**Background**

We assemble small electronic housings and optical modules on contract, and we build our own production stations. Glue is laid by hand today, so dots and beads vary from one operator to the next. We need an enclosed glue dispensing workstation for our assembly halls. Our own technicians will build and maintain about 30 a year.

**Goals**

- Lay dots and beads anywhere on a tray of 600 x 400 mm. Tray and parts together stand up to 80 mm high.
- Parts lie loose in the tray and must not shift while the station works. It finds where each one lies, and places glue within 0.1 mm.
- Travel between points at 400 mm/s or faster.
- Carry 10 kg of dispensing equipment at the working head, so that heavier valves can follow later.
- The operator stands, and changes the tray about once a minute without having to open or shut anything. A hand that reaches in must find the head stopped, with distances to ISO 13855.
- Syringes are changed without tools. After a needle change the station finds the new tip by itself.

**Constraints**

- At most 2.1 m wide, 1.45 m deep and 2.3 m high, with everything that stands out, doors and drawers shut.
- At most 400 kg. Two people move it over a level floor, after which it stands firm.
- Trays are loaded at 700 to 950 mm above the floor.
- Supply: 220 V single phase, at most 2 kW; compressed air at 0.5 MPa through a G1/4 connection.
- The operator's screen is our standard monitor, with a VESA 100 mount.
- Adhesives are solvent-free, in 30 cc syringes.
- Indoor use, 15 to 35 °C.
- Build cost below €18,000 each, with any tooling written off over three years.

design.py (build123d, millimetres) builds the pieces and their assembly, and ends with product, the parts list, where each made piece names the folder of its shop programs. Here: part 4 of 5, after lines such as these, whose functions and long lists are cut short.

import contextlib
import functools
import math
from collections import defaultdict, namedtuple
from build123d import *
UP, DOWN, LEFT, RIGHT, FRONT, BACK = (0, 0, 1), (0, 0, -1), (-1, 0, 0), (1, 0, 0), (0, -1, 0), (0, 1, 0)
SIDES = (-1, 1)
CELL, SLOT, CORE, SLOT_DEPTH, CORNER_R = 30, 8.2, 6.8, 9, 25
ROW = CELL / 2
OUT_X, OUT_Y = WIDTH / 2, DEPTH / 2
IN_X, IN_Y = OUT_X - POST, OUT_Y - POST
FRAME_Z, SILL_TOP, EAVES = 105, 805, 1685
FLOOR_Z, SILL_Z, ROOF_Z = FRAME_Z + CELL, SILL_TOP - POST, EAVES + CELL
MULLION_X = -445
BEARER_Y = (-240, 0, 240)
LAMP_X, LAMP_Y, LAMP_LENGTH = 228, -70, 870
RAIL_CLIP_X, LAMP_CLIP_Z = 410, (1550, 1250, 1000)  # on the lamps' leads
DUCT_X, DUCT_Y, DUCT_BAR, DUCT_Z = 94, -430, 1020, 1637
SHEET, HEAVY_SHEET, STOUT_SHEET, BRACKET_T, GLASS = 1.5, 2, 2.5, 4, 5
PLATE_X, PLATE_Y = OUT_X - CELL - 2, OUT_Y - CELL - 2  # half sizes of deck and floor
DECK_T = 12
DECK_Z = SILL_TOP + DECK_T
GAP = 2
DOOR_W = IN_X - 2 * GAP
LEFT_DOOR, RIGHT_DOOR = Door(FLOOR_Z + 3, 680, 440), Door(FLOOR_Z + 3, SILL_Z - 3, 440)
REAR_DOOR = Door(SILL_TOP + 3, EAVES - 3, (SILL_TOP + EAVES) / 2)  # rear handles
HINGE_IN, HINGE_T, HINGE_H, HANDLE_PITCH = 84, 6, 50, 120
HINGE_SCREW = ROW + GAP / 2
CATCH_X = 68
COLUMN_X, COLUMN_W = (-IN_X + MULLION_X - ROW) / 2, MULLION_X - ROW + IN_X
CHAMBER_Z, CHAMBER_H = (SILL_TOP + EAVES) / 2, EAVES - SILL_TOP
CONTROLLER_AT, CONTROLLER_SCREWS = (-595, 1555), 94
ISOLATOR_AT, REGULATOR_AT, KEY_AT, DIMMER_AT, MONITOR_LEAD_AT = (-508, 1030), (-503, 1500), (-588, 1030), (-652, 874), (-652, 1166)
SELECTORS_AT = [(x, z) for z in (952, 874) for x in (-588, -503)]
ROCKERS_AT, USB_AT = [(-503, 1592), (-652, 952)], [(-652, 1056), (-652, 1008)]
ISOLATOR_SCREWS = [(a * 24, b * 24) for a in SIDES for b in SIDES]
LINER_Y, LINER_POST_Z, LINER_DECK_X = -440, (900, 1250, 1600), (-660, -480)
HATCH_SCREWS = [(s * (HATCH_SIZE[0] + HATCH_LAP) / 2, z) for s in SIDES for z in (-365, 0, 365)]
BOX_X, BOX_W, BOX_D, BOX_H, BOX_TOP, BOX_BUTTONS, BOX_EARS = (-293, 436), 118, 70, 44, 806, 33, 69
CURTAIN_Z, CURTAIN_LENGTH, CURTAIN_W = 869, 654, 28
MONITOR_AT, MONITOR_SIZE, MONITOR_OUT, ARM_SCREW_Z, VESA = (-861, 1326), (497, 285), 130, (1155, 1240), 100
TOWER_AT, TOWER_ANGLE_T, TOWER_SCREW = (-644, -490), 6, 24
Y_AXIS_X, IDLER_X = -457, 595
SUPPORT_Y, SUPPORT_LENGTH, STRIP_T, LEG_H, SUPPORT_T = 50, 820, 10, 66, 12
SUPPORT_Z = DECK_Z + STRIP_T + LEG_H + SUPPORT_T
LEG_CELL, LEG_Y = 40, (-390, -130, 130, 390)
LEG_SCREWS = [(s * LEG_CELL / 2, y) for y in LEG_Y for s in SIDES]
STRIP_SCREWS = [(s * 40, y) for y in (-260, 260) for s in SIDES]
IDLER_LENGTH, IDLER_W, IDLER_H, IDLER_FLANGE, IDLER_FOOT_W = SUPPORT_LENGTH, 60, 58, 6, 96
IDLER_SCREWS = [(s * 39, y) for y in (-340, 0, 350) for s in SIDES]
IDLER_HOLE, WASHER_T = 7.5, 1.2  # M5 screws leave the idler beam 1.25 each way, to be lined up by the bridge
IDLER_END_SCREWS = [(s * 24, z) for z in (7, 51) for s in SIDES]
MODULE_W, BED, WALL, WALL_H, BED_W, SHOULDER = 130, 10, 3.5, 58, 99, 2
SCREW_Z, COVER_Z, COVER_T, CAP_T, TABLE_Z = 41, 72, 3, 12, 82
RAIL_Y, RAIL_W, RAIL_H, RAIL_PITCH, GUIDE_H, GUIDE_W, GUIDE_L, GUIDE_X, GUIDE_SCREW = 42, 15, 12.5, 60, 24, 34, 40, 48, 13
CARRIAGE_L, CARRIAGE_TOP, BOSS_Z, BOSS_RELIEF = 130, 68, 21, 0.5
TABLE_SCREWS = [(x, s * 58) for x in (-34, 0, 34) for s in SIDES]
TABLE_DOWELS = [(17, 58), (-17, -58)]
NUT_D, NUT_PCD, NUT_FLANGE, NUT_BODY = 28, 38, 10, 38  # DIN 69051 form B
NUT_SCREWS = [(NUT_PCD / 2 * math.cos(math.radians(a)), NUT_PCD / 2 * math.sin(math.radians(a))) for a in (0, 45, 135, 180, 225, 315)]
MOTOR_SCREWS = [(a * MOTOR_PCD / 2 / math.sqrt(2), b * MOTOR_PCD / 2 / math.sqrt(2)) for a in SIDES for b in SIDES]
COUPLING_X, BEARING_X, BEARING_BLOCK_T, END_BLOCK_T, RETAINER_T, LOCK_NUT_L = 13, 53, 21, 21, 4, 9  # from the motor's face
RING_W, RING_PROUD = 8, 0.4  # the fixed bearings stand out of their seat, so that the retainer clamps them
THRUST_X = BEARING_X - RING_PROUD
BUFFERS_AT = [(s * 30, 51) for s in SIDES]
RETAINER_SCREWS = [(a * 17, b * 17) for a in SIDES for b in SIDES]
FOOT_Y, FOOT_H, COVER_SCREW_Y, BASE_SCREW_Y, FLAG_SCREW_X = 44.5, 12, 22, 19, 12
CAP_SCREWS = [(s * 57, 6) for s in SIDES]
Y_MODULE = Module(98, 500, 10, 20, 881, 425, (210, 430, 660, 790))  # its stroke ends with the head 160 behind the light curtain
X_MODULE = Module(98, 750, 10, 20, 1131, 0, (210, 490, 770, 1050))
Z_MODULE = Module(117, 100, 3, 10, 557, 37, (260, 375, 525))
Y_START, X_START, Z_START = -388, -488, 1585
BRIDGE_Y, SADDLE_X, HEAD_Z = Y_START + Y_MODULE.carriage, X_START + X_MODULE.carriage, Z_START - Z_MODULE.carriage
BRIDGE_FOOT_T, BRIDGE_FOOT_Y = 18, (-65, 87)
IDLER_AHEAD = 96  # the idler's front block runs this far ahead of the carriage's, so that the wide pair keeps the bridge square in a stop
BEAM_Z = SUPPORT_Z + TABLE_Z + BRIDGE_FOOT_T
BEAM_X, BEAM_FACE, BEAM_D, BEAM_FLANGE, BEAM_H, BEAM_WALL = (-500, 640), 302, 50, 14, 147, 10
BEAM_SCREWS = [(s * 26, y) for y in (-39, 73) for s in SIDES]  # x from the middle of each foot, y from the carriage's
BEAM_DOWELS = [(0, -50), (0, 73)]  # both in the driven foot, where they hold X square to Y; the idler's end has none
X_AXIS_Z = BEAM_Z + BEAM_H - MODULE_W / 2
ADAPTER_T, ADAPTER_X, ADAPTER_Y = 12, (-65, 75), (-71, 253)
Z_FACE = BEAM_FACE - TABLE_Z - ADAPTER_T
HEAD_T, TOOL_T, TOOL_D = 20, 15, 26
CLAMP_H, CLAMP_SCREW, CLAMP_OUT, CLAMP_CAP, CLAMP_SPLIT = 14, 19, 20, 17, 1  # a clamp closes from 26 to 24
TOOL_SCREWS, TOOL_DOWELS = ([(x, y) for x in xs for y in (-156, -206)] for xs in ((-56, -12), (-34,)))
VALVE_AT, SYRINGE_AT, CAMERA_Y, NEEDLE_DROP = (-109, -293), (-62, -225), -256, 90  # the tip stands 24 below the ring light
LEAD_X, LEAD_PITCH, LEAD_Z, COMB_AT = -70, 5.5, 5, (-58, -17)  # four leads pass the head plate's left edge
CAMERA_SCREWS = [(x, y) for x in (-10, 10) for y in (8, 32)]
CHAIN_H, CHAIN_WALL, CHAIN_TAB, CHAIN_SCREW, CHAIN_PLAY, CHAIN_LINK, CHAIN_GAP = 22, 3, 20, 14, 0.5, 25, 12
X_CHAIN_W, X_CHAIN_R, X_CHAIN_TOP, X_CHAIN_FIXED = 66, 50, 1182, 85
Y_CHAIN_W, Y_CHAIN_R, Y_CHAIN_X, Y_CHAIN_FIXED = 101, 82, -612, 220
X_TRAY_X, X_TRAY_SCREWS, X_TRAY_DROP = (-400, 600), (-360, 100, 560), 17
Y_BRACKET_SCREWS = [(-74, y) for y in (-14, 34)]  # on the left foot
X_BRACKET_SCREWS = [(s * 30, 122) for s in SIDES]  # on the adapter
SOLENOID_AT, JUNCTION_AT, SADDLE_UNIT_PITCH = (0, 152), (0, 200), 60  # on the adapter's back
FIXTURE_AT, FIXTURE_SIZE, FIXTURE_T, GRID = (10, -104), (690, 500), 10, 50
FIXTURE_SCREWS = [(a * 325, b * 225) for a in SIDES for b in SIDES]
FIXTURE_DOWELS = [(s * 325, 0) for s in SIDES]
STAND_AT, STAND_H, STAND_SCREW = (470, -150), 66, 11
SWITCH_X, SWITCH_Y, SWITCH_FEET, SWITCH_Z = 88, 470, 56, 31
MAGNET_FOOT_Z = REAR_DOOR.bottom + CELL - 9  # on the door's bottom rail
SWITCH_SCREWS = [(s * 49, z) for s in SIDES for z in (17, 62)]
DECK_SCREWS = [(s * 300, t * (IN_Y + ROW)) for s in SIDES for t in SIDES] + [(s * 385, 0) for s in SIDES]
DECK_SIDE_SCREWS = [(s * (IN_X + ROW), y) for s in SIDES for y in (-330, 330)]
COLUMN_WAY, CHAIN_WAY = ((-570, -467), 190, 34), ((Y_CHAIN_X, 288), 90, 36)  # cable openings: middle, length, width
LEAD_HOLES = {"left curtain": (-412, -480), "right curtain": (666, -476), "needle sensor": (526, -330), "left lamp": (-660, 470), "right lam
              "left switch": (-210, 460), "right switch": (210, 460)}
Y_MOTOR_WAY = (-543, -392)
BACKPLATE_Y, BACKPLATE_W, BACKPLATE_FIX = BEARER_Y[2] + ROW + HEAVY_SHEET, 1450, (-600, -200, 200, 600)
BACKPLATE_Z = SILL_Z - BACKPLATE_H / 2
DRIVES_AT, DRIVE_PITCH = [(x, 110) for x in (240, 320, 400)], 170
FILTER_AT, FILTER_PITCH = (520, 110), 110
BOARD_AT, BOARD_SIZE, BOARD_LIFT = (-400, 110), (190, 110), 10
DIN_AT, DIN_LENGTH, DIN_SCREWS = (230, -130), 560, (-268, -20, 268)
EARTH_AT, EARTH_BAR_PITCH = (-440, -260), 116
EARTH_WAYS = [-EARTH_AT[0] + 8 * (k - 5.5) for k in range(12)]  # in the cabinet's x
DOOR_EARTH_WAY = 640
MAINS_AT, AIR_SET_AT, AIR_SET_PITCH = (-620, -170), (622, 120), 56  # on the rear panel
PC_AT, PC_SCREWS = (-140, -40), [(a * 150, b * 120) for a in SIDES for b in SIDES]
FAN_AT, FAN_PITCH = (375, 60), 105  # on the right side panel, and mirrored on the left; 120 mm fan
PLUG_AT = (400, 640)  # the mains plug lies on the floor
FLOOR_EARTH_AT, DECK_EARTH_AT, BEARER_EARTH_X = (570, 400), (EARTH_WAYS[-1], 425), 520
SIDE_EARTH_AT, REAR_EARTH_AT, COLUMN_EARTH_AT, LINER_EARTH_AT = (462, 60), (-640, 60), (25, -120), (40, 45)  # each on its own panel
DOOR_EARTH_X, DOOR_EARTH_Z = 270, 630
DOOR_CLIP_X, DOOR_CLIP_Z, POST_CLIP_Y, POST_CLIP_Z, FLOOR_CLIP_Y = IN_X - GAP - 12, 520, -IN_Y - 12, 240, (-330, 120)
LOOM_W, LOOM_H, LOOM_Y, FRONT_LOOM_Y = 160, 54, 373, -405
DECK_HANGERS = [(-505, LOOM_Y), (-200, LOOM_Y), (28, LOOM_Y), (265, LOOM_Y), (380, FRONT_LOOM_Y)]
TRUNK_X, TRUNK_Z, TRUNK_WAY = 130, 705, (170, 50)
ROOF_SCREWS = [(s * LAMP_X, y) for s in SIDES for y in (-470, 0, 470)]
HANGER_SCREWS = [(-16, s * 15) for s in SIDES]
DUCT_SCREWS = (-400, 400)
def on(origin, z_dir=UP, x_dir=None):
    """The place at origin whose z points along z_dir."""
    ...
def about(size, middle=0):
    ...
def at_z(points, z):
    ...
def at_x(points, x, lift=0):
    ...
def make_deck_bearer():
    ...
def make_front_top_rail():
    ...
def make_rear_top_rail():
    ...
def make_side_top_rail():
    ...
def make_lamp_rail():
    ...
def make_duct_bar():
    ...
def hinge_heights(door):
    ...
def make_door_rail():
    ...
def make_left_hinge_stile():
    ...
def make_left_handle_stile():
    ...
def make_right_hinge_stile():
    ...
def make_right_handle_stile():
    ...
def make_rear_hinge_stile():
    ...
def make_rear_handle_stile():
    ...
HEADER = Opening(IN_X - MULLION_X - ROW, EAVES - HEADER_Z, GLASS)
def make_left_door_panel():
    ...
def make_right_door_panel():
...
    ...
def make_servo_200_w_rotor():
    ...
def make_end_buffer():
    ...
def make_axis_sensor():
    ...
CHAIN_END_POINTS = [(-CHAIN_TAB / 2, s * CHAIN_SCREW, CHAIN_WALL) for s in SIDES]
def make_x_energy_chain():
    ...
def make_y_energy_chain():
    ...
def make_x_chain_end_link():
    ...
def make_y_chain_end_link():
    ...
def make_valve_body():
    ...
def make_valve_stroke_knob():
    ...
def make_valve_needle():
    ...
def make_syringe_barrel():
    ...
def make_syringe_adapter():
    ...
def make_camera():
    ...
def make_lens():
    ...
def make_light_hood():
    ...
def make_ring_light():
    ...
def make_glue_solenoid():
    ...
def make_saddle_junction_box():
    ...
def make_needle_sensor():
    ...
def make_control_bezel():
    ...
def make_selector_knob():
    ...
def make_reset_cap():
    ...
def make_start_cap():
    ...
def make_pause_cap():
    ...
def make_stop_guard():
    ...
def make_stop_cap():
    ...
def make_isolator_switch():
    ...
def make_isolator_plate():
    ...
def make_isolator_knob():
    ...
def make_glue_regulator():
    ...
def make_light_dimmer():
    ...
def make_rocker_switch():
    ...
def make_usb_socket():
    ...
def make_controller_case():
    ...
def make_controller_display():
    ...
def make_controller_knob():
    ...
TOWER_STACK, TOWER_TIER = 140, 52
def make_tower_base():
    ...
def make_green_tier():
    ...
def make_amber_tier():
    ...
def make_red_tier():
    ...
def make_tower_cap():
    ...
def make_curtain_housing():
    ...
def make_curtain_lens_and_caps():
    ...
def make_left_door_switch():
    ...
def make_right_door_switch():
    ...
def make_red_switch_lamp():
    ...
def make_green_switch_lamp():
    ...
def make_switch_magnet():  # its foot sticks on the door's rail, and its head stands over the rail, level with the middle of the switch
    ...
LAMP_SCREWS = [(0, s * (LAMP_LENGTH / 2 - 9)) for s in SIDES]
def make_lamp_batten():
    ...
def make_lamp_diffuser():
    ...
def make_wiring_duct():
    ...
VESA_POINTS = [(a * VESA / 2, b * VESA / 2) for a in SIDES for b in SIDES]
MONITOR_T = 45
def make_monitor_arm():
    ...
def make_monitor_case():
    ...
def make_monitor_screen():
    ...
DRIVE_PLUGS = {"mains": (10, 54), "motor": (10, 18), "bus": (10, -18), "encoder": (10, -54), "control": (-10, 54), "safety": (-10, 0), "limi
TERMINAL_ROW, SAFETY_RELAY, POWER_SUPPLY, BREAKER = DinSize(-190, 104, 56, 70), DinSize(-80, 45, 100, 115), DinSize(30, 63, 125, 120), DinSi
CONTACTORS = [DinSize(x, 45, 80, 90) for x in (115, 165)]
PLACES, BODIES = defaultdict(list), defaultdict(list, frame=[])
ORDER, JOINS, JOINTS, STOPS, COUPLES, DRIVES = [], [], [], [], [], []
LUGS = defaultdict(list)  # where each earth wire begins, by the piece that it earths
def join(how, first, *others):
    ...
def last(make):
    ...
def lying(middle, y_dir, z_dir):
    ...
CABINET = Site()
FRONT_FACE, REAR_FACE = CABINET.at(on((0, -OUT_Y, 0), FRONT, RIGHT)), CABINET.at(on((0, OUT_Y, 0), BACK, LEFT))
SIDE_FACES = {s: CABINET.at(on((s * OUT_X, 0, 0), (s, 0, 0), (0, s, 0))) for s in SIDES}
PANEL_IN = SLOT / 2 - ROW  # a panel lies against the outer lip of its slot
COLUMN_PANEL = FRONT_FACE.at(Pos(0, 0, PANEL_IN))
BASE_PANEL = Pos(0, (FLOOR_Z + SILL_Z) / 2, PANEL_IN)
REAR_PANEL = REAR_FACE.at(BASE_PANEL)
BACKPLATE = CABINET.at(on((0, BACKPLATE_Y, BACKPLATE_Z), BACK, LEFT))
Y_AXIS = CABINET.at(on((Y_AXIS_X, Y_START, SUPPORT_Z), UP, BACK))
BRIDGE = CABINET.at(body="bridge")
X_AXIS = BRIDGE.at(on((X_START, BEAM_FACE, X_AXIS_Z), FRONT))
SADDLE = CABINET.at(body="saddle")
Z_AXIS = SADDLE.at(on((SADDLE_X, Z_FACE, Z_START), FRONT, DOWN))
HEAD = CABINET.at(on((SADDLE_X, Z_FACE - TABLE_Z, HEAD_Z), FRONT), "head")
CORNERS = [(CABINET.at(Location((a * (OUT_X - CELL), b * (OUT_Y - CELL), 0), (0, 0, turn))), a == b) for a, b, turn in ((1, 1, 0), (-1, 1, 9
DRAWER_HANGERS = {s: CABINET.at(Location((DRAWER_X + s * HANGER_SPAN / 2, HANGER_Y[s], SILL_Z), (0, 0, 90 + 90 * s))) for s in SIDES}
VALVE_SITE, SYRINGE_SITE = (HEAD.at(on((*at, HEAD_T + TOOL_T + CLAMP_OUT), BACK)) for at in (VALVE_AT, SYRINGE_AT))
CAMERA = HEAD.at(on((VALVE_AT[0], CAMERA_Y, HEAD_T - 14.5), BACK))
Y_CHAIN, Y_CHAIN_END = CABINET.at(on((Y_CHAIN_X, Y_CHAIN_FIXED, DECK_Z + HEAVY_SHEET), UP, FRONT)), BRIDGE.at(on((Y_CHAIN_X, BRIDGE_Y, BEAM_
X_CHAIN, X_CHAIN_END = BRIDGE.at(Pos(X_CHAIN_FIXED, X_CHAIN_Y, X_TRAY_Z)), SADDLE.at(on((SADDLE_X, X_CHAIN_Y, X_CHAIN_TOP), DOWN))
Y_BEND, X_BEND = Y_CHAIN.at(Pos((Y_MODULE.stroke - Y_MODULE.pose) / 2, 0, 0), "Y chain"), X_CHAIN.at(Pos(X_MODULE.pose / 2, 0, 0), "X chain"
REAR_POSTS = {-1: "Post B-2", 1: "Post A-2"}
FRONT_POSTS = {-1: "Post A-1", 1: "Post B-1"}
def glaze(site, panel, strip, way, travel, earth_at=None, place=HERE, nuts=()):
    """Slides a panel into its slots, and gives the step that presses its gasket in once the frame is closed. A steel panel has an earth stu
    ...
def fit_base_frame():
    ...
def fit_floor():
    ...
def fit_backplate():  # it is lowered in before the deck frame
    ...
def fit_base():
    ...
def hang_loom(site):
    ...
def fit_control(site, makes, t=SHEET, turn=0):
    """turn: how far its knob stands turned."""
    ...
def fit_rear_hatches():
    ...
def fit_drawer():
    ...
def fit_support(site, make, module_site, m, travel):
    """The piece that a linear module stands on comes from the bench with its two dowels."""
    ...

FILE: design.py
def fit_deck():
    under, deck, fixture = CABINET.at(Pos(0, 0, SILL_TOP)), CABINET.at(Pos(0, 0, DECK_Z)), CABINET.at(Pos(*FIXTURE_AT, DECK_Z))
    under.nuts(6, at_z(DECK_SCREWS, 0), RIGHT)
    under.nuts(6, at_z(DECK_SIDE_SCREWS, 0), BACK)
    with CABINET.group("deck", UP, 1000):
        plate = under.put(make_deck)
        fixture.dowels(plate, make_dowel_6x16, FIXTURE_DOWELS)
        under.at(on((*DECK_EARTH_AT, 0), DOWN, FRONT)).earth(make_deck, 8)
        for at in DECK_HANGERS:
            hang_loom(under.at(on((*at, 0), DOWN)))
        stand = deck.at(Pos(*STAND_AT))
        stand.put(make_sensor_stand)
        stand.screws(CAP, 6, 25, at_z(STAND_POINTS, -DECK_T), DOWN)
        stand.put(make_needle_sensor, Pos(0, 0, STAND_H))
        stand.screws(CAP, 4, 20, at_z(STAND_POINTS, STAND_H + 12))
    deck.screws(FLAT, 6, 20, at_z(DECK_SCREWS + DECK_SIDE_SCREWS, 0))
    join("press", plate, *deck.each(make_grommet, at_z(LEAD_HOLES.values(), 0)), *deck.each(make_large_grommet, [(*Y_MOTOR_WAY, 0)]))
    fixture.put(make_fixture_plate)
    fixture.screws(FLAT, 6, 20, at_z(FIXTURE_SCREWS, FIXTURE_T))
    for s, makes in zip(SIDES, ([make_left_door_switch, make_red_switch_lamp], [make_right_door_switch, make_green_switch_lamp])):
        switch = deck.at(Pos(s * SWITCH_X, SWITCH_Y))
        with switch.group(f"door switch {s + 2}", UP, 80):
            switch.put(make_switch_bracket)
            switch.unit(makes, BACK)
            switch.screws(BUTTON, 3, 10, [(x, 0, z) for x, z in SWITCH_SCREWS], FRONT)
    deck.screws(BUTTON, 5, 10, at_z(SWITCH_POINTS, STOUT_SHEET))
    for x, top in ((Y_AXIS_X, make_y_support_plate), (IDLER_X, make_idler_support_plate)):
        support = deck.at(Pos(x, SUPPORT_Y))
        with support.group(f"legs under the {top.name}", UP, 100):
            support.put(make_foot_strip, on((0, 0, STRIP_T), DOWN))
            support.each(make_support_leg, [(0, y, STRIP_T) for y in LEG_Y])
            support.screws(FLAT, 10, 30, at_z(LEG_SCREWS, 0), DOWN)
        support.screws(CAP, 8, 20, at_z(STRIP_SCREWS, STRIP_T))
        seat = support.at(Pos(0, 0, SUPPORT_Z - DECK_Z))
        if top is make_y_support_plate:
            fit_support(seat, top, Y_AXIS, Y_MODULE, 60)
        else:
            seat.put(top)
        seat.screws(FLAT, 10, 30, at_z(LEG_SCREWS, 0))


def fit_rail(site, m, rail, moving, ahead=0):
    """site lies under the rail, at the module's x = 0. The blocks are run on from the far end. ahead: how much further the rail and its first block reach toward x = 0."""
    middle = m.rail_x - ahead / 2
    site.put(rail, Pos(middle, 0, 0))
    site.screws(CAP, 4, 16, [(middle + x, 0, RAIL_H - 5.3) for x in rail_holes(m.rail + ahead)])
    for x in (-GUIDE_X - ahead, GUIDE_X):
        site.at(body=moving).put(make_guide_block, Pos(m.carriage + x, 0, 0), RIGHT, m.end - m.carriage - x + 20)


def fit_module(axis, site, m, moving, makes, motor_turn, drive):
    """Builds a linear module on the two dowels of its support, and gives the site on its carriage's face."""
    base, covers, rail, track, nut, case, shaft = makes
    slide, turning = site.at(Pos(m.carriage, 0, 0), moving), site.at(Pos(m.motor, 0, SCREW_Z), f"{axis} screw")
    drive_end, far_end, face = site.at(Pos(m.motor + BEARING_X, 0, 0)), site.at(Pos(m.end, 0, 0)), slide.at(Pos(0, 0, TABLE_Z))
    site.put(base, travel=100)
    site.screws(BUTTON, 6, 20, at_z(m.base_screws, BED))
    site.step([site.add(make_axis_sensor, Pos(x, 0, BED)) for x in m.sensors], UP, 70)
    site.screws(CAP, 3, 10, [(x, 0, BED + 4.2) for x in m.sensors])
    for s in SIDES:
        fit_rail(site.at(Pos(0, s * RAIL_Y, BED)), m, rail, moving)
    with site.group(f"{axis} screw and carriage", UP, 100):
        face.dowels(slide.put(make_carriage), make_dowel_5x16, TABLE_DOWELS)
        slide.put(make_sensor_flag, on((0, 0, BOSS_Z), DOWN), DOWN, 10)
        slide.screws(FLAT, 3, 6, [(s * FLAG_SCREW_X, 0, BOSS_Z - HEAVY_SHEET) for s in SIDES], DOWN)
        ball_screw_copy, nut_copy = site.step([turning.add(track), slide.add(nut, Pos(CARRIAGE_L / 2, 0, SCREW_Z))], RIGHT, m.carriage - m.motor + CARRIAGE_L)
        slide.screws(CAP, 5, 20, at_x(NUT_SCREWS, CARRIAGE_L / 2 + NUT_FLANGE, SCREW_Z), RIGHT)
        with site.group(f"{axis} fixed bearing", LEFT, 60):
            housing = drive_end.put(make_bearing_block)
            for x in (RING_W - RING_PROUD, -RING_PROUD):  # back to back
                drive_end.step([drive_end.add(make_thrust_bearing_outer, on((x, 0, SCREW_Z), RIGHT)), turning.add(make_thrust_bearing_inner, on((BEARING_X + x, 0, 0), RIGHT))], LEFT, 30)
            drive_end.put(make_bearing_retainer, on((-RING_PROUD, 0, SCREW_Z), LEFT), LEFT, 10)
            drive_end.screws(FLAT, 4, 12, at_x(RETAINER_SCREWS, -RING_PROUD - RETAINER_T, SCREW_Z), LEFT)
            drive_end.each(make_end_buffer, at_x(BUFFERS_AT, BEARING_BLOCK_T), RIGHT)
        turning.each(make_screw_lock_nut, [(THRUST_X, 0, 0)], LEFT)
        far = m.end - m.motor + 3
        site.step([far_end.add(make_end_bearing_outer, on((3, 0, SCREW_Z), RIGHT)), turning.add(make_end_bearing_inner, on((far, 0, 0), RIGHT))], RIGHT, 20)
        join("snap", *turning.each(make_circlip, [(far + RING_W, 0, 0)], RIGHT), ball_screw_copy)
        with site.group(f"{axis} end block", RIGHT, 40):
            far_end.put(make_end_block)
            far_end.each(make_end_buffer, at_x(BUFFERS_AT, 0), LEFT)
    slide.screws(CAP, 4, 30, at_z(CARRIAGE_POINTS, CARRIAGE_TOP - 9))
    coupling = turning.put(make_coupling, on((COUPLING_X, 0, 0), RIGHT), LEFT, 30)
    site.put(make_motor_plate, Pos(m.motor, 0, 0), travel=80)
    site.screws(CAP, 5, 20, at_z(m.block_screws, BED + FOOT_H))
    motor = site.step([site.add(case, Location((m.motor, 0, SCREW_Z), (motor_turn, 0, 0))), turning.add(shaft)], LEFT, m.motor + 32)
    join("clamp", coupling, ball_screw_copy, motor[1])
    site.screws(CAP, 4, 16, at_x(MOTOR_SCREWS, m.motor - 8, SCREW_Z), LEFT, m.motor + 16)
    for make in covers:
        site.put(make, travel=30)
    site.screws(FLAT, 3, 8, at_z(m.cover_screws + m.motor_cover_screws, COVER_Z + COVER_T))
    for x, s in ((0, -1), (m.length, 1)):
        site.put(make_end_cap, lying((x, 0, 0), UP, (s, 0, 0)), (s, 0, 0), 20)
        site.screws(CAP, 4, 16, at_x(CAP_SCREWS, x + s * (CAP_T - 4)), (s, 0, 0), 50)
    site.slide(axis, moving, (m.carriage, 0, SCREW_Z), RIGHT, range=[-m.pose, m.stroke - m.pose])
    site.hinge(turning.body, turning.body, (m.motor + BEARING_X, 0, SCREW_Z), RIGHT)
    COUPLES.append({"follows": turning.body, "drive": axis, "ratio": -360 / m.lead, "between": [ball_screw_copy, nut_copy], "unit": True})
    torque, speed, brake = drive
    thrust = round(2 * math.pi * torque * 0.9 / (m.lead / 1000))
    DRIVES.append({"joint": axis, "by": motor, "rated": thrust, "peak": 3 * thrust, "speed": speed, "brake": brake})
    return face


def fit_gantry():  # the unpatched screws of the gantry, the chains and the head are set with medium threadlocker
    servo_400 = make_ball_nut_lead_20, make_servo_400_w_stator, make_servo_400_w_rotor
    fit_module("Y", Y_AXIS, Y_MODULE, "bridge", (make_y_base, (make_y_cover, make_motor_cover), make_y_rail, make_y_ball_screw, *servo_400), 0, (1.27, 500, False))
    idler = CABINET.at(on((IDLER_X, SUPPORT_Y, SUPPORT_Z), UP, BACK))
    idler.put(make_idler_beam)
    idler.each(make_large_washer, [(y, x, IDLER_FLANGE) for x, y in IDLER_SCREWS])
    idler.screws(CAP, 5, 16, [(y, x, IDLER_FLANGE + WASHER_T) for x, y in IDLER_SCREWS])  # snug at first, and tightened as the finished bridge is run along
    fit_rail(idler.at(Pos(Y_START - SUPPORT_Y, 0, IDLER_H)), Y_MODULE, make_idler_rail, "bridge", IDLER_AHEAD)
    for s in SIDES:
        end = idler.at(lying((s * IDLER_LENGTH / 2, 0, 0), UP, (s, 0, 0)))
        end.put(make_idler_end_plate, travel=20)
        end.screws(FLAT, 4, 12, at_z(IDLER_END_SCREWS, 5))
    left, right = (BRIDGE.at(Pos(x, BRIDGE_Y, BEAM_Z - BRIDGE_FOOT_T)) for x in (Y_AXIS_X, IDLER_X))
    with left.group("left bridge foot with dowels", UP, 60):
        left.at(Pos(0, 0, BRIDGE_FOOT_T)).dowels(left.put(make_left_bridge_foot), make_dowel_6x16, BEAM_DOWELS)
    right.put(make_right_bridge_foot)
    left.screws(CAP, 5, 20, at_z(across(TABLE_SCREWS), BRIDGE_FOOT_T - 8))
    right.screws(CAP, 4, 16, at_z(across(IDLER_GUIDE_POINTS), BRIDGE_FOOT_T - 7))
    beam = BRIDGE.at(Pos(BEAM_MIDDLE, BEAM_FACE, BEAM_Z))
    fit_support(beam, make_bridge_beam, X_AXIS, X_MODULE, 200)
    beam.screws(CAP, 6, 25, [(x, y, z - 6.5) for x, y, z in on_beam(BEAM_SCREWS)])
    adapter = fit_module("X", X_AXIS, X_MODULE, "saddle", (make_x_base, (make_x_cover, make_motor_cover), make_x_rail, make_x_ball_screw, *servo_400), 0, (1.27, 500, False))
    fit_support(adapter, make_adapter_plate, Z_AXIS, Z_MODULE, 30)
    adapter.screws(CAP, 5, 16, at_z(TABLE_SCREWS, ADAPTER_T - 6))
    for make, at in ((make_glue_solenoid, SOLENOID_AT), (make_saddle_junction_box, JUNCTION_AT)):
        adapter.put(make, on((*at, 0), DOWN), DOWN, 30)
    adapter.screws(CAP, 4, 30, at_z(SADDLE_UNIT_POINTS, -22), DOWN)
    fit_module("Z", Z_AXIS, Z_MODULE, "head", (make_z_base, (make_z_cover, make_z_motor_cover), make_z_rail, make_z_ball_screw, make_ball_nut_lead_10, make_servo_200_w_stator, make_servo_200_w_rotor), 180, (0.64, 400, True))


def fit_chain(axis, site, bend, m, chain, end_link, sense, screw_length):
    """site lies on the tray at the fixed end link. The bend goes half as far as the axis, toward the site's +x if sense is 1."""
    site.put(end_link, travel=30)
    site.screws(FLAT, 4, screw_length, CHAIN_END_POINTS)
    bend.put(chain, travel=40)
    bend.at(body=site.body).slide(bend.body, bend.body, (CHAIN_GAP + CHAIN_LINK, 0, 0), (sense, 0, 0), range=[-m.pose / 2, (m.stroke - m.pose) / 2], lifts_off=True)
    COUPLES.append({"follows": bend.body, "drive": axis, "ratio": 0.5, "cable": True})  # drawn along by the chain's own links


def hang_end_link(site, end_link):
    site.put(end_link, travel=10)
    site.screws(FLAT, 4, 8, CHAIN_END_POINTS)


def fit_chains():
    CABINET.put(make_y_chain_tray, Pos(Y_CHAIN_X, 0, DECK_Z))
    CABINET.screws(FLAT, 3, 10, at_z(Y_TRAY_POINTS, DECK_Z + HEAVY_SHEET))
    fit_chain("Y", Y_CHAIN, Y_BEND, Y_MODULE, make_y_energy_chain, make_y_chain_end_link, -1, 12)
    foot = BRIDGE.at(Pos(Y_AXIS_X, BRIDGE_Y, BEAM_Z))
    with foot.group("Y chain bracket", UP, 40):
        foot.put(make_y_chain_bracket)
        hang_end_link(Y_CHAIN_END, make_y_chain_end_link)
    foot.screws(BUTTON, 5, 12, at_z(Y_BRACKET_SCREWS, BRACKET_T))
    tray = BRIDGE.at(Pos(*X_TRAY_ORIGIN))
    with tray.group("X chain tray", BACK, 30):
        tray.clinch(tray.put(make_x_chain_tray), 4, at_z(X_TRAY_NUTS, -HEAVY_SHEET))
    tray.screws(BUTTON, 4, 8, [(x, HEAVY_SHEET, -X_TRAY_DROP) for x in X_TRAY_SCREWS], BACK)
    fit_chain("X", X_CHAIN, X_BEND, X_MODULE, make_x_energy_chain, make_x_chain_end_link, 1, 8)
    arm = SADDLE.at(Pos(SADDLE_X, Z_FACE + ADAPTER_T, X_CHAIN_TOP))
    with arm.group("X chain bracket", BACK, 30):
        arm.put(make_x_chain_bracket)
        hang_end_link(X_CHAIN_END, make_x_chain_end_link)
    arm.screws(BUTTON, 4, 12, [(x, BRACKET_T, X_AXIS_Z + y - X_CHAIN_TOP) for x, y in X_BRACKET_SCREWS], BACK)


def fit_head():
    tools = HEAD.at(Pos(0, 0, HEAD_T))
    with HEAD.group("head plate with dowels", UP, 30):
        tools.dowels(HEAD.put(make_head_plate), make_dowel_5x16, TOOL_DOWELS)
    HEAD.screws(CAP, 5, 25, at_z(upright(TABLE_SCREWS), HEAD_T - 5))
    HEAD.put(make_lead_comb, travel=30)
    HEAD.screws(BUTTON, 4, 10, [(*COMB_AT, HEAD_T + 3)])
    clamps = [tools.at(Pos(*at, TOOL_T + CLAMP_OUT)) for at in (VALVE_AT, SYRINGE_AT)]
    with tools.group("tool plate", UP, 80):
        tools.put(make_tool_plate)
        seats = [clamp.put(make_clamp_seat, on((0, 0, 0), DOWN), travel=30) for clamp in clamps]
        tools.screws(FLAT, 4, 25, at_z(clamp_points(VALVE_AT) + clamp_points(SYRINGE_AT), 0), DOWN)
        CAMERA.put(make_camera, way=BACK, travel=20)
        tools.screws(CAP, 3, 16, at_z(shifted(CAMERA_SCREWS, (VALVE_AT[0], CAMERA_Y)), TOOL_T - 3))
        CAMERA.put(make_lens, way=DOWN, travel=50)
        CAMERA.at(Pos(0, 0, -48)).unit([make_light_hood, make_ring_light], DOWN, 10)
    tools.screws(FLAT, 6, 30, at_z(TOOL_SCREWS, TOOL_T))
    valve, syringe = [make_valve_body, make_valve_stroke_knob, make_valve_needle], [make_syringe_barrel, make_syringe_adapter]
    for clamp, seat, site, makes, fastener in zip(clamps, seats, (VALVE_SITE, SYRINGE_SITE), (valve, syringe), (screw(CAP, 4, 25), make_thumb_screw)):
        join("clamp", site.unit(makes, FRONT, 40)[0], seat, clamp.put(make_clamp_cap, travel=30))
        clamp.each(fastener, at_z(clamp_points((0, 0)), CLAMP_CAP))


def fit_controls():
    at = lambda spot: COLUMN_PANEL.at(Pos(*spot))
    for spot in SELECTORS_AT:
        fit_control(at(spot), [make_control_bezel, make_selector_knob], turn=45)
    fit_control(at(KEY_AT), [make_control_bezel, make_reset_cap])
    fit_control(at(DIMMER_AT), [make_light_dimmer])
    at(ISOLATOR_AT).put(make_isolator_switch, way=DOWN, travel=20)
    isolator = at(ISOLATOR_AT)
    operator = isolator.step([isolator.add(make_isolator_plate), isolator.at(body="isolator").add(make_isolator_knob)], UP, 20)
    isolator.screws(FLAT, 3, 16, at_z(ISOLATOR_SCREWS, 7))
    isolator.hinge("isolator", "isolator", (0, 0, 7), UP, range=[0, 90], holds_by=operator)
    at(REGULATOR_AT).put(make_glue_regulator, way=DOWN, travel=45)
    at(REGULATOR_AT).put(make_ring_nut, travel=45)
    for make, spots in ((make_rocker_switch, ROCKERS_AT), (make_usb_socket, USB_AT)):
        join("snap", "Control panel-1", *[at(spot).put(make, travel=35) for spot in spots])
    join("press", "Control panel-1", at(MONITOR_LEAD_AT).put(make_split_grommet, travel=15))
    at(CONTROLLER_AT).unit([make_controller_case, make_controller_display, make_controller_knob])
    at(CONTROLLER_AT).screws(BUTTON, 3, 8, at_z(CONTROLLER_POINTS, -SHEET), DOWN)


def fit_enclosure():
    gaskets = [glaze(FRONT_FACE.at(Pos(COLUMN_X, CHAMBER_Z, PANEL_IN)), make_control_panel, make_control_panel_gasket, BACK, 900, COLUMN_EARTH_AT)]
    fit_controls()
    liner = CABINET.at(Pos(COLUMN_X, LINER_Y, DECK_Z))
    liner_points = [(-IN_X - ROW, -IN_Y, z) for z in LINER_POST_Z]
    CABINET.nuts(5, liner_points, UP, BACK)
    with liner.group("column liner", UP, 900):
        sheet = liner.put(make_column_liner)
        liner.at(on((LINER_EARTH_AT[0], -SHEET, LINER_EARTH_AT[1]), FRONT)).earth_stud(make_column_liner)
        liner.clinch(sheet, 4, [(x, -SHEET, z) for x, _, z in HATCH_POINTS], FRONT)
        hatch = liner.at(on((HATCH_X, 0, HATCH_Z), BACK, LEFT))
        hatch.put(make_column_hatch, travel=10)
        hatch.screws(BUTTON, 4, 6, at_z(HATCH_SCREWS, SHEET))
    CABINET.screws(BUTTON, 5, 8, [(x, y + SHEET, z) for x, y, z in liner_points], BACK)
    CABINET.screws(BUTTON, 5, 10, at_z(LINER_POINTS, DECK_Z + SHEET))
    for x, s in ((MULLION_X + ROW, 1), (IN_X, -1)):
        curtain = CABINET.at(on((x, ROW - OUT_Y, CURTAIN_Z + CURTAIN_LENGTH / 2), (s, 0, 0), UP))
        feet = [(t * (CURTAIN_LENGTH / 2 + CURTAIN_TAB_SCREW), 0) for t in SIDES]
        curtain.nuts(5, at_z(feet, 0), RIGHT)
        with curtain.group(f"curtain bar {2 - s}", UP, 40):
            curtain.at(Pos(0, 0, CURTAIN_W / 2 + 2)).unit([make_curtain_housing, make_curtain_lens_and_caps])
            for t in SIDES:
                end = curtain.at(on((t * CURTAIN_LENGTH / 2, 0, 0), UP, (t, 0, 0)))
                end.put(make_curtain_bracket, way=RIGHT, travel=10)
                end.screws(BUTTON, 4, 10, [(HEAVY_SHEET, 0, CURTAIN_W / 2 + 2)], RIGHT)
        curtain.screws(BUTTON, 5, 10, at_z(feet, HEAVY_SHEET))
    CABINET.put(make_front_guard, Pos(GUARD_X, -PLATE_Y, DECK_Z))
    CABINET.screws(BUTTON, 5, 10, at_z(GUARD_POINTS, DECK_Z + HEAVY_SHEET))
    gaskets.append(glaze(FRONT_FACE.at(Pos(IN_X - HEADER.w / 2, EAVES - HEADER.h / 2, PANEL_IN)), make_header, make_header_gasket, BACK, 200))
    gaskets += [glaze(face.at(Pos(0, CHAMBER_Z, PANEL_IN)), make_side_window, make_side_window_gasket, BACK, 900) for face in SIDE_FACES.values()]
    for make, face, half, more in ((make_front_top_rail, FRONT_FACE, IN_X, [-MULLION_X]), (make_rear_top_rail, REAR_FACE, IN_X, []), *((make_side_top_rail, face, IN_Y, []) for face in SIDE_FACES.values())):
        rail = face.at(lying((0, EAVES + ROW, -ROW), UP, BACK))
        rail.put(make, travel=40)
        rail.screws(BUTTON, 8, 40, [(x, 0, ROW - SLOT_DEPTH) for x in (-half - ROW, half + ROW, *more)])
    for press_in in gaskets:
        press_in()
    for (site, _), post_copy in zip(CORNERS, (REAR_POSTS[1], REAR_POSTS[-1], FRONT_POSTS[-1], FRONT_POSTS[1])):
        join("press", site.put(make_corner_cap, Pos(ROW, ROW, EAVES), travel=50), post_copy)


def fit_roof():
    for s in SIDES:
        CABINET.put(make_lamp_rail, Location((s * LAMP_X, 0, EAVES + ROW), (0, 0, 90)), travel=40)
        for t in SIDES:
            gusset = CABINET.at(on((s * (LAMP_X + ROW), t * (IN_Y + CELL), EAVES + ROW), (0, -t, 0), (s, 0, 0)))
            gusset.nuts(5, [(GUSSET_SCREW, 0, 0)], RIGHT)
            gusset.nuts(5, [(0, 0, GUSSET_SCREW)], UP, RIGHT)
            gusset.put(make_gusset, travel=30)
            gusset.screws(BUTTON, 5, 12, [(GUSSET_SCREW, 0, 4)], UP, 45)
            gusset.screws(BUTTON, 5, 12, [(4, 0, GUSSET_SCREW)], RIGHT, 45)
        lamp = CABINET.at(on((s * LAMP_X, LAMP_Y, EAVES), DOWN))
        lamp.nuts(5, at_z(LAMP_SCREWS, 0), BACK)
        lamp.unit([make_lamp_batten, make_lamp_diffuser], travel=40)
        lamp.screws(BUTTON, 5, 10, at_z(LAMP_SCREWS, 2), UP, 60)
        CABINET.at(on((s * RAIL_CLIP_X, IN_Y + CELL, EAVES + ROW), FRONT)).clip(last(make_rear_top_rail))
        for z in LAMP_CLIP_Z:
            CABINET.at(on((s * (IN_X + ROW), IN_Y, z), FRONT, UP)).clip(REAR_POSTS[s], (-s * 120, 0, 0), (0, 150, 0))
    catches = []
    for side in SIDES:
        site = REAR_FACE.at(on((side * CATCH_X, EAVES + ROW, -CELL), DOWN, LEFT))
        site.nuts(5, [(0, 0, 0)], RIGHT)
        catches.append(site.put(make_top_catch, travel=20))
        site.screws(CAP, 5, 12, [(0, 0, 4)], UP, 30)
    roof = CABINET.at(Pos(0, 0, ROOF_Z))
    roof.nuts(5, at_z(ROOF_SCREWS, 0), BACK)
    angle = roof.at(Pos(TOWER_AT[0], -IN_Y - CELL, 0))
    angle.nuts(5, [(s * TOWER_SCREW, 0, -ROW) for s in SIDES], RIGHT, BACK)
    angle.put(make_tower_angle, travel=40)
    angle.screws(BUTTON, 5, 12, [(s * TOWER_SCREW, TOWER_ANGLE_T, -ROW) for s in SIDES], BACK, 70, then=[(0, 0, 60)])
    roof.put(make_roof, travel=40)
    roof.screws(BUTTON, 5, 8, at_z(ROOF_SCREWS, SHEET))
    tower = roof.at(Pos(*TOWER_AT, SHEET))
    tiers = [tower.add(make, Pos(0, 0, TOWER_STACK + k * TOWER_TIER)) for k, make in enumerate((make_green_tier, make_amber_tier, make_red_tier, make_tower_cap))]
    tower.step([tower.add(make_tower_base), *tiers], UP, 20)
    tower.put(make_ring_nut, on((0, 0, -SHEET - TOWER_ANGLE_T), DOWN), DOWN, 10, then=[(0, 120, 0), (500, 0, -300), (0, -300, 0)])
    with roof.group("duct", DOWN, 30, then=[(25, 0, 0), (0, 0, -200)]):
        bar = CABINET.at(on((DUCT_X, DUCT_Y, DUCT_Z - ROW), DOWN))
        bar.put(make_duct_bar, Pos(0, 0, -ROW))
        bar.nuts(5, [(x, 0, 0) for x in DUCT_SCREWS], RIGHT)
        bar.put(make_wiring_duct)
        bar.screws(BUTTON, 5, 10, [(x, 0, 2) for x in DUCT_SCREWS])
        for s in SIDES:
            hanger = roof.at(on((DUCT_X + s * DUCT_BAR / 2, DUCT_Y, 0), UP, (s, 0, 0)))
            with hanger.group(f"duct hanger {s + 2}", RIGHT, 40):
                hanger.clinch(hanger.put(make_duct_hanger), 4, at_z(HANGER_SCREWS, -HEAVY_SHEET))
            hanger.screws(BUTTON, 8, 16, [(HEAVY_SHEET, 0, DUCT_Z - ROOF_Z)], RIGHT)
    roof.screws(BUTTON, 4, 6, at_z(HANGER_POINTS, SHEET))
    return catches

def fit_door(name, face, side, door, makes, catch, strike_z):
    """side: -1 if it is hinged on the left, as seen from outside."""
    hinge_make, handle_make, panel, strip = makes
    leaf, x, z = face.at(body=name), side * IN_X / 2, (door.bottom + door.top) / 2
    edges = about(DOOR_W - CELL, x)[::side]
    hinges = [face.at(on((side * (IN_X - GAP / 2), height, 0), UP, (-side, 0, 0))) for height in hinge_heights(door)]
    hinge_points = lambda s, z: [(s * HINGE_SCREW, t * ROW, z) for t in SIDES]
    for hinge in hinges:
        hinge.nuts(5, hinge_points(-1, 0), BACK)
    with face.group(name, UP, 80):
        leaf.put(make_door_rail, lying((x, door.bottom + ROW, -ROW), UP, BACK))
        leaf.put(handle_make, lying((edges[0], z, -ROW), UP, (side, 0, 0)), BACK)
        leaf.put(hinge_make, lying((edges[1], z, -ROW), UP, (-side, 0, 0)), BACK)
        leaf.screws(BUTTON, 8, 40, [(e, door.bottom + SLOT_DEPTH, -ROW) for e in edges], FRONT)
        press_in = glaze(leaf.at(Pos(x, z, PANEL_IN)), panel, strip, BACK, 900, (side * DOOR_EARTH_X, DOOR_EARTH_Z - z) if face is FRONT_FACE else None)
        leaf.put(make_door_rail, lying((x, door.top - ROW, -ROW), UP, FRONT), BACK)
        leaf.screws(BUTTON, 8, 40, [(e, door.top - SLOT_DEPTH, -ROW) for e in edges], BACK)
        press_in()
        leaf.put(make_door_handle, Pos(edges[0], door.handle, 0))
        leaf.screws(BUTTON, 5, 12, [(edges[0], y, 4) for y in about(HANDLE_PITCH, door.handle)])
        rails = [f"Door rail-{len(PLACES[make_door_rail]) - k}" for k in (1, 0)]
        strike = leaf.put(make_catch_plate, on((side * CATCH_X, strike_z, -CELL), DOWN), DOWN, 10)
        join("glue", strike, rails[strike_z > z])
        if face is REAR_FACE:
            join("glue", leaf.put(make_switch_magnet, on((side * SWITCH_X, MAGNET_FOOT_Z, -CELL), DOWN, LEFT), DOWN, 10), rails[0])
        else:
            leaf.at(on((side * DOOR_CLIP_X, DOOR_CLIP_Z, -CELL), DOWN, BACK)).clip(last(hinge_make))
        for hinge in hinges:
            leaves = hinge.step([hinge.add(make_hinge_frame_leaf), hinge.at(body=name).add(make_hinge_door_leaf)], UP, 20)
            hinge.at(body=name).screws(FLAT, 5, 14, hinge_points(1, HINGE_T))
    for hinge in hinges:
        hinge.screws(FLAT, 5, 14, hinge_points(-1, HINGE_T))
    hinge.hinge(name, name, (0, 0, HINGE_T), FRONT, range=[0, 180], holds_by="hand")  # a 40 N magnet keeps it shut
    STOPS.extend([{"joint": name, "at": 0, "between": [strike, catch]}, {"joint": name, "at": 180, "between": leaves[::-1]}])


def fit_doors(floor_catches, top_catches):
    low = FLOOR_Z + 14
    for s, post_copy in FRONT_POSTS.items():
        CABINET.at(on((s * IN_X, POST_CLIP_Y, POST_CLIP_Z), (-s, 0, 0), UP)).clip(post_copy, (0, -100, 0))
    fit_door("left door", FRONT_FACE, -1, LEFT_DOOR, (make_left_hinge_stile, make_left_handle_stile, make_left_door_panel, make_left_door_gasket), floor_catches[0], low)
    fit_door("right door", FRONT_FACE, 1, RIGHT_DOOR, (make_right_hinge_stile, make_right_handle_stile, make_right_door_panel, make_right_door_gasket), floor_catches[1], low)
    for side, name, catch in zip(SIDES, ("rear right door", "rear left door"), top_catches):
        fit_door(name, REAR_FACE, side, REAR_DOOR, (make_rear_hinge_stile, make_rear_handle_stile, make_rear_window, make_rear_window_gasket), catch, REAR_DOOR.top - 10)


def fit_operator_side():
    heads = (([make_control_bezel, make_pause_cap], [make_control_bezel, make_start_cap]), ([make_control_bezel, make_start_cap], [make_stop_guard, make_stop_cap]))
    for side, x, make, buttons in zip(SIDES, BOX_X, (make_left_button_box, make_right_button_box), heads):
        box = CABINET.at(Pos(x, -OUT_Y, BOX_TOP))
        box.nuts(5, [(s * BOX_EARS, 0, BOX_EAR_Z) for s in SIDES], RIGHT, FRONT)
        with box.group(make.name, FRONT, 30):
            join("press", box.put(make), *box.each(make_grommet, at_x([BOX_LEAD_AT], side * BOX_W / 2), (side, 0, 0)))
            for s, makes in zip(SIDES, buttons):
                fit_control(box.at(Pos(s * BOX_BUTTONS, -BOX_D / 2)), makes, STOUT_SHEET)
        box.screws(BUTTON, 5, 10, [(s * BOX_EARS, -STOUT_SHEET, BOX_EAR_Z) for s in SIDES], FRONT)
    arm_points = [(-IN_X - ROW, z) for z in ARM_SCREW_Z]
    FRONT_FACE.nuts(5, at_z(arm_points, 0), BACK)
    FRONT_FACE.put(make_monitor_arm, Pos(-IN_X - ROW, MONITOR_AT[1]), travel=30)
    FRONT_FACE.screws(CAP, 5, 12, at_z(arm_points, 4))
    monitor = FRONT_FACE.at(Pos(*MONITOR_AT, MONITOR_OUT - MONITOR_T))
    monitor.unit([make_monitor_case, make_monitor_screen], travel=30)
    monitor.screws(CAP, 4, 10, at_z(VESA_POINTS, -3), DOWN)


fit_base_frame()
FLOOR_CATCHES = fit_floor()
fit_backplate()
fit_base()
fit_drawer()
fit_deck()
fit_gantry()
fit_chains()
fit_head()
fit_enclosure()
TOP_CATCHES = fit_roof()
fit_doors(FLOOR_CATCHES, TOP_CATCHES)
fit_operator_side()
fit_rear_hatches()


# ---------------------------------------------------------------- cables and hoses

CABLES = []
SHEATH, HOSE, EARTH_WIRE = "black rubber", "#c8ccd0 rubber", "#9ac81e rubber"
BEND = 3.5  # radius over diameter
MAINS_D, MOTOR_D, SIGNAL_D, LEAD_D, WIRE_D, HOSE_D, BAND_D = 8, 6.5, 6, 5, 4, 4, 10
FRONT_LANES = iter([(-470 + 9 * i, SILL_Z + 5 + 9 * k) for k in range(3) for i in range(14)])  # y and z, on the drawer's roof
TRUNK_LANES = iter([(TRUNK_X + 10 * i, TRUNK_Z + 9 * k - 12) for k in range(3) for i in range(-7, 8)])  # x and z, under the bearers
LOOM_LANES = iter([(LOOM_Y + 10 * i, SILL_TOP - LOOM_H + 1 + 9 * k) for k in range(5) for i in range(-7, 8)])  # y and z, in the hangers under the deck
RISER_TOP = TRUNK_Z - 20
CHAIN_LEADS = {"syringe air": HOSE_D, "camera": WIRE_D, "valve air": HOSE_D, "solenoid": WIRE_D, "junction box": SIGNAL_D, "Z encoder": SIGNAL_D, "Z motor": MOTOR_D,
               "X motor": MOTOR_D, "X encoder": SIGNAL_D, "X sensors": LEAD_D}  # side by side; the first seven go on through the X chain
MONITOR_LOOP = [(-724, 0, 1226), (-724, 0, 1196), (-786, 0, 1150), (-808, 4, 1100), (-760, 14, 1090), (-708, 32, 1120)]  # x, y from the monitor's sockets, z
Run = namedtuple("Run", "body corners radius", defaults=[None])


def stations(run, d):
    """Points and directions along straight legs that are joined by arcs, as wide as the legs allow."""
    points, radius = [Vector(c) for c in run.corners], run.radius or BEND * d
    legs = [b - a for a, b in zip(points, points[1:])]
    ways = [leg.normalized() for leg in legs]
    halves = [0, *(math.acos(min(a.dot(b), 1)) / 2 for a, b in zip(ways, ways[1:])), 0]
    room = [leg.length / max(math.tan(a) + math.tan(b), 0.001) for leg, a, b in zip(legs, halves, halves[1:])]
    marks = [(points[0], ways[0])]
    for k, (corner, a, b) in enumerate(zip(points[1:], ways, ways[1:])):
        half, r = halves[k + 1], min(radius, *room[k:k + 2])
        if half > 0.01:
            middle = [(corner + (b - a).normalized() * r * (1 / math.cos(half) - 1), (a + b).normalized())] if half > 0.5 else []
            marks += [(corner - a * r * math.tan(half), a), *middle, (corner + b * r * math.tan(half), b)]
    marks.append((points[-1], ways[-1]))
    return [[run.body, [round(c, 2) for c in p], [round(c, 3) for c in way]] for k, (p, way) in enumerate(marks) if k == 0 or (p - marks[k - 1][0]).length > 0.5]


def cable(d, *runs, finish=SHEATH):
    """It lies along each run on that run's body, and spans freely from one run to the next."""
    CABLES.append({"d": d, "finish": finish, "through": [mark for run in runs for mark in stations(run, d)]})


def along(site, *corners):
    return [site.point(c) for c in corners]


def fixed(d, *corners, finish=SHEATH):
    cable(d, Run("frame", corners), finish=finish)


# An end is a list of corners that begins at a terminal

def into_lane(end, y, z, toward, reach):
    """From below it rises beside the lanes; from above it drops to their level, and fans out along x."""
    x, end_y, end_z = end[-1]
    if end_z < SILL_Z:
        return [*end, *([(x, end_y, RISER_TOP)] if end_z < RISER_TOP - 20 else []), (x, y, z)]
    return [*end, *([(x, end_y, z)] if end_z == SILL_TOP else []), (x + math.copysign(reach, toward - x), y, z)]


def into_trunk(end):
    """A lead from the front, as far as the trunk's first hanger."""
    (y, z), (x, trunk_z) = next(FRONT_LANES), next(TRUNK_LANES)
    return [*into_lane(end, y, z, x, 100), (x, y, z), (x, BEARER_Y[0] - CELL, trunk_z)]


def through_backplate(end):
    x, _, z = end[-1]
    return [*end, (x, BACKPLATE_Y + 25, z)]


def from_front(end):
    return through_backplate(into_trunk(end))


def up_from_pc(x, z):
    socket = next(PC_SOCKETS)
    return [socket, (x, *socket[1:]), (x, socket[1], z)]


def from_pc():
    return through_backplate(up_from_pc(*next(TRUNK_LANES)))


def to_pc(end):
    trunk = into_trunk(end)
    x, _, z = trunk[-1]
    return [*trunk, *up_from_pc(x, z)[::-1]]


def loom(start, end):
    """From one end by the next free lane of the loom to the other."""
    y, z = next(LOOM_LANES)
    return [*into_lane(start, y, z, end[-1][0], 40), *into_lane(end, y, z, start[-1][0], 40)[::-1]]


def wire(d, start, end, finish=SHEATH):
    fixed(d, *loom(start, end), finish=finish)


def link(d, start, end, z):
    """Between two ends on the backplate, along the level z."""
    fixed(d, *start, (*start[-1][:2], z), (*end[-1][:2], z), *end[::-1])


def din_terminal(size, x, side=1, row=0):
    """On the top (side 1) or the bottom of a device, in one of its rows from the front."""
    return along(BACKPLATE, (DIN_AT[0] + size.x + x, DIN_AT[1] + side * size.h / 2, size.d - 32 - 20 * row))


def drive_plug(axis, plug, y=0, out=None):
    """The lower the plug, the further out its lead rises."""
    (x, middle), (a, b) = DRIVES_AT["YXZ".index(axis)], DRIVE_PLUGS[plug]
    return along(BACKPLATE, (x + a, middle + b + y, 142), (x + a, middle + b + y, 142 + (out or 50 - b / 4 + y / 2)))


def board_terminal(x, side):
    at = Vector(BOARD_AT[0] + x, BOARD_AT[1] + side * (BOARD_SIZE[1] / 2 - 2), BOARD_LIFT + 6)
    return along(BACKPLATE, at, *([at - Vector(0, 45, 0), at + Vector(0, -45, 55)] if side < 0 else []))


def filter_terminal(x, side):
    return along(BACKPLATE, (FILTER_AT[0] + x, FILTER_AT[1] + side * 45, 25))


def air_outlet(side):
    return along(REAR_PANEL, *[(AIR_SET_AT[0] + 4 * side, AIR_SET_AT[1], z) for z in (0, -40)])


ROW_TERMINALS = iter([din_terminal(TERMINAL_ROW, x, row=row) for row in (0, 1) for x in range(-45, 46, 15)])
SAFETY_TERMINALS = iter([din_terminal(SAFETY_RELAY, x, row=row) for row in (0, 1, 2) for x in range(18, -19, -9)])
PC_SOCKETS = iter([(PC_AT[0] + 138, PC_AT[1] - 120 + 12 * k, FLOOR_Z + 25 + 14 * k) for k in range(7)])
COLUMN_LANES = iter([COLUMN_WAY[0][1] - 3 + 7 * (k % 3) for k in range(30)])


def behind(at, depth, x=0, z=0):
    """From the back of a control to a lane of the column."""
    return [COLUMN_PANEL.point((at[0] + x, at[1] + z, -depth)), (at[0] + x, next(COLUMN_LANES), at[1] + z)]


def down_column(end):
    return [*end, (*end[-1][:2], SILL_TOP)]


def controller_port(x, z=-25):
    return behind(CONTROLLER_AT, 50, x, z)


def down_through(name, *corners):
    return [*corners, (*LEAD_HOLES[name], DECK_Z + 22), (*LEAD_HOLES[name], SILL_TOP)]


def isolator_terminal(x):
    top = COLUMN_PANEL.point((ISOLATOR_AT[0] + x, ISOLATOR_AT[1] - 23, -48))
    return down_column([top, (*top[:2], DECK_Z + 50), (top[0], COLUMN_WAY[0][1], DECK_Z + 10)])


GLAND = REAR_PANEL.point((*MAINS_AT, -10))


def wire_supply():
    x, y, z = GLAND
    wire(MAINS_D, [(*PLUG_AT, 15), (x, PLUG_AT[1], 15), (x, PLUG_AT[1], z), (x, y - 50, z)], from_front(isolator_terminal(-12)))
    wire(MAINS_D, from_front(isolator_terminal(12)), din_terminal(BREAKER, 0))
    (line,) = filter_terminal(0, 1)
    link(MAINS_D, din_terminal(BREAKER, 0, -1), [line, (*line[:2], 660), (line[0] - 60, line[1], 660)], 215)
    link(SIGNAL_D, filter_terminal(12, -1), din_terminal(CONTACTORS[1], 0, row=1), 420)
    link(SIGNAL_D, filter_terminal(-12, -1), din_terminal(POWER_SUPPLY, 20, row=1), 440)
    link(SIGNAL_D, din_terminal(CONTACTORS[1], 12, -1), din_terminal(CONTACTORS[0], -12, -1), 235)
    (tap,) = din_terminal(POWER_SUPPLY, -20, row=1)
    wire(SIGNAL_D, [tap, (*tap[:2], 430), (tap[0] + 50, tap[1], 430)], from_pc())
    wire(SIGNAL_D, from_pc(), drive_plug("Y", "bus", 7))
    for d, start, plug, z in ((SIGNAL_D, din_terminal(CONTACTORS[0], 0), "mains", 400), (SIGNAL_D, din_terminal(POWER_SUPPLY, -10), "control", 415), (LEAD_D, next(SAFETY_TERMINALS), "safety", 430)):
        link(d, start, drive_plug("Y", plug, 7, 95), z)
    link(WIRE_D, next(SAFETY_TERMINALS), drive_plug("Z", "motor", -8, 80), 450)
    for d, plug in ((SIGNAL_D, "mains"), (SIGNAL_D, "control"), (SIGNAL_D, "bus"), (LEAD_D, "safety")):
        for a, b in ("YX", "XZ"):
            fixed(d, *drive_plug(a, plug, -7, 24), *drive_plug(b, plug, 7, 24)[::-1])
    link(LEAD_D, din_terminal(POWER_SUPPLY, 0, -1), din_terminal(TERMINAL_ROW, -30, -1), 205)
    link(WIRE_D, din_terminal(TERMINAL_ROW, 30, -1), din_terminal(SAFETY_RELAY, -14, -1), 230)
    for k, size in enumerate(CONTACTORS):
        link(LEAD_D, din_terminal(SAFETY_RELAY, 14 * k, -1, 1), din_terminal(size, 0, -1, 1), 222 - 8 * k)
    wire(WIRE_D, next(ROW_TERMINALS), board_terminal(-74, 1))
    wire(WIRE_D, board_terminal(-34, 1), next(ROW_TERMINALS))
    wire(WIRE_D, next(SAFETY_TERMINALS), board_terminal(56, -1))
    wire(WIRE_D, board_terminal(26, 1), next(SAFETY_TERMINALS))
    for axis, x in SENSOR_INPUTS.items():
        wire(WIRE_D, board_terminal(x + 7, -1), drive_plug(axis, "limits"))
    wire(SIGNAL_D, along(BACKPLATE, *[(BOARD_AT[0], BOARD_AT[1] + 23, BOARD_LIFT + z) for z in (10, 45)]), from_pc())
    for s in SIDES:
        x, y, z = SIDE_FACES[s].at(BASE_PANEL).point((s * (FAN_AT[0] - 40), FAN_AT[1] - 60, -14))
        wire(WIRE_D, [(x, y, z), (x, y, z - 30), (s * (IN_X - 15), y, z - 30)], next(ROW_TERMINALS))


def wire_earth():
    """The mains lead's earth core, and a wire of its own from each touchable panel, to a way of the earth bar."""
    ways = iter([along(BACKPLATE, (-x, EARTH_AT[1], 10), (-x, EARTH_AT[1], 55)) for x in EARTH_WAYS])
    lugs = lambda *makes, out=40: [along(site, (-16, 0, 2.5), (-out, 0, 2.5)) for make in makes for site in LUGS[make]]
    direct = lambda *corners: [*corners, *next(ways)[::-1]]
    earth = lambda corners: fixed(WIRE_D, *corners, finish=EARTH_WIRE)
    (left, right), (housing,) = lugs(make_side_panel), lugs(make_drawer_housing, out=26)
    earth(loom([*left, (36 - IN_X, *left[1][1:])], next(ways)))
    for start, out in lugs(make_control_panel, make_column_liner):
        earth(loom(from_front(down_column([start, out, (out[0], COLUMN_WAY[0][1], out[2] - 32)])), next(ways)))
    x, z = next(TRUNK_LANES)
    earth(loom(through_backplate([*housing, (x, housing[1][1] + 40, z)]), next(ways)))
    for s, make, door in zip(SIDES, (make_left_door_panel, make_right_door_panel), ("left door", "right door")):  # it hangs slack between two clips
        (start, out), = lugs(make, out=26)
        x, y, clip = s * DOOR_CLIP_X, CELL - OUT_Y + CLIP_EYE, s * (IN_X - CLIP_EYE)
        leaf = Run(door, [start, out, (out[0] + s * 20, y, out[2] - 26), (x, y, DOOR_CLIP_Z + 20), (x, y, DOOR_CLIP_Z - 12), (x - s * 14, y + 8, DOOR_CLIP_Z - 24)])
        post_side = [(clip - s * 14, POST_CLIP_Y + 8, POST_CLIP_Z + 24), (clip, POST_CLIP_Y, POST_CLIP_Z + 12), (clip, POST_CLIP_Y, POST_CLIP_Z - 40)]
        x, floor, z = s * DOOR_EARTH_WAY, FLOOR_Z + HEAVY_SHEET, BACKPLATE_Z + EARTH_AT[1]
        cupboard = [(x, y, floor + CLIP_EYE) for y in (FLOOR_CLIP_Y[0] - 70, FLOOR_CLIP_Y[1] + 40)] + [(x, BACKPLATE_Y + y, z) for y in (-35, 45)]
        rear = [(x - s * 60, LOOM_Y, floor + 3), (s * 50 - EARTH_AT[0], LOOM_Y, floor + 3)]
        cable(WIRE_D, leaf, Run("frame", direct(*post_side, *cupboard, *rear)), finish=EARTH_WIRE)
    x, y, z = GLAND
    earth(direct(GLAND, (x, y - 30, z)))
    for corners in (right, *lugs(make_rear_panel, out=60), *lugs(make_floor)):
        earth(direct(*corners))
    for start, out in (*lugs(make_deck_bearer), *lugs(make_deck)):
        earth(direct(start, out, (*out[:2], 300)))
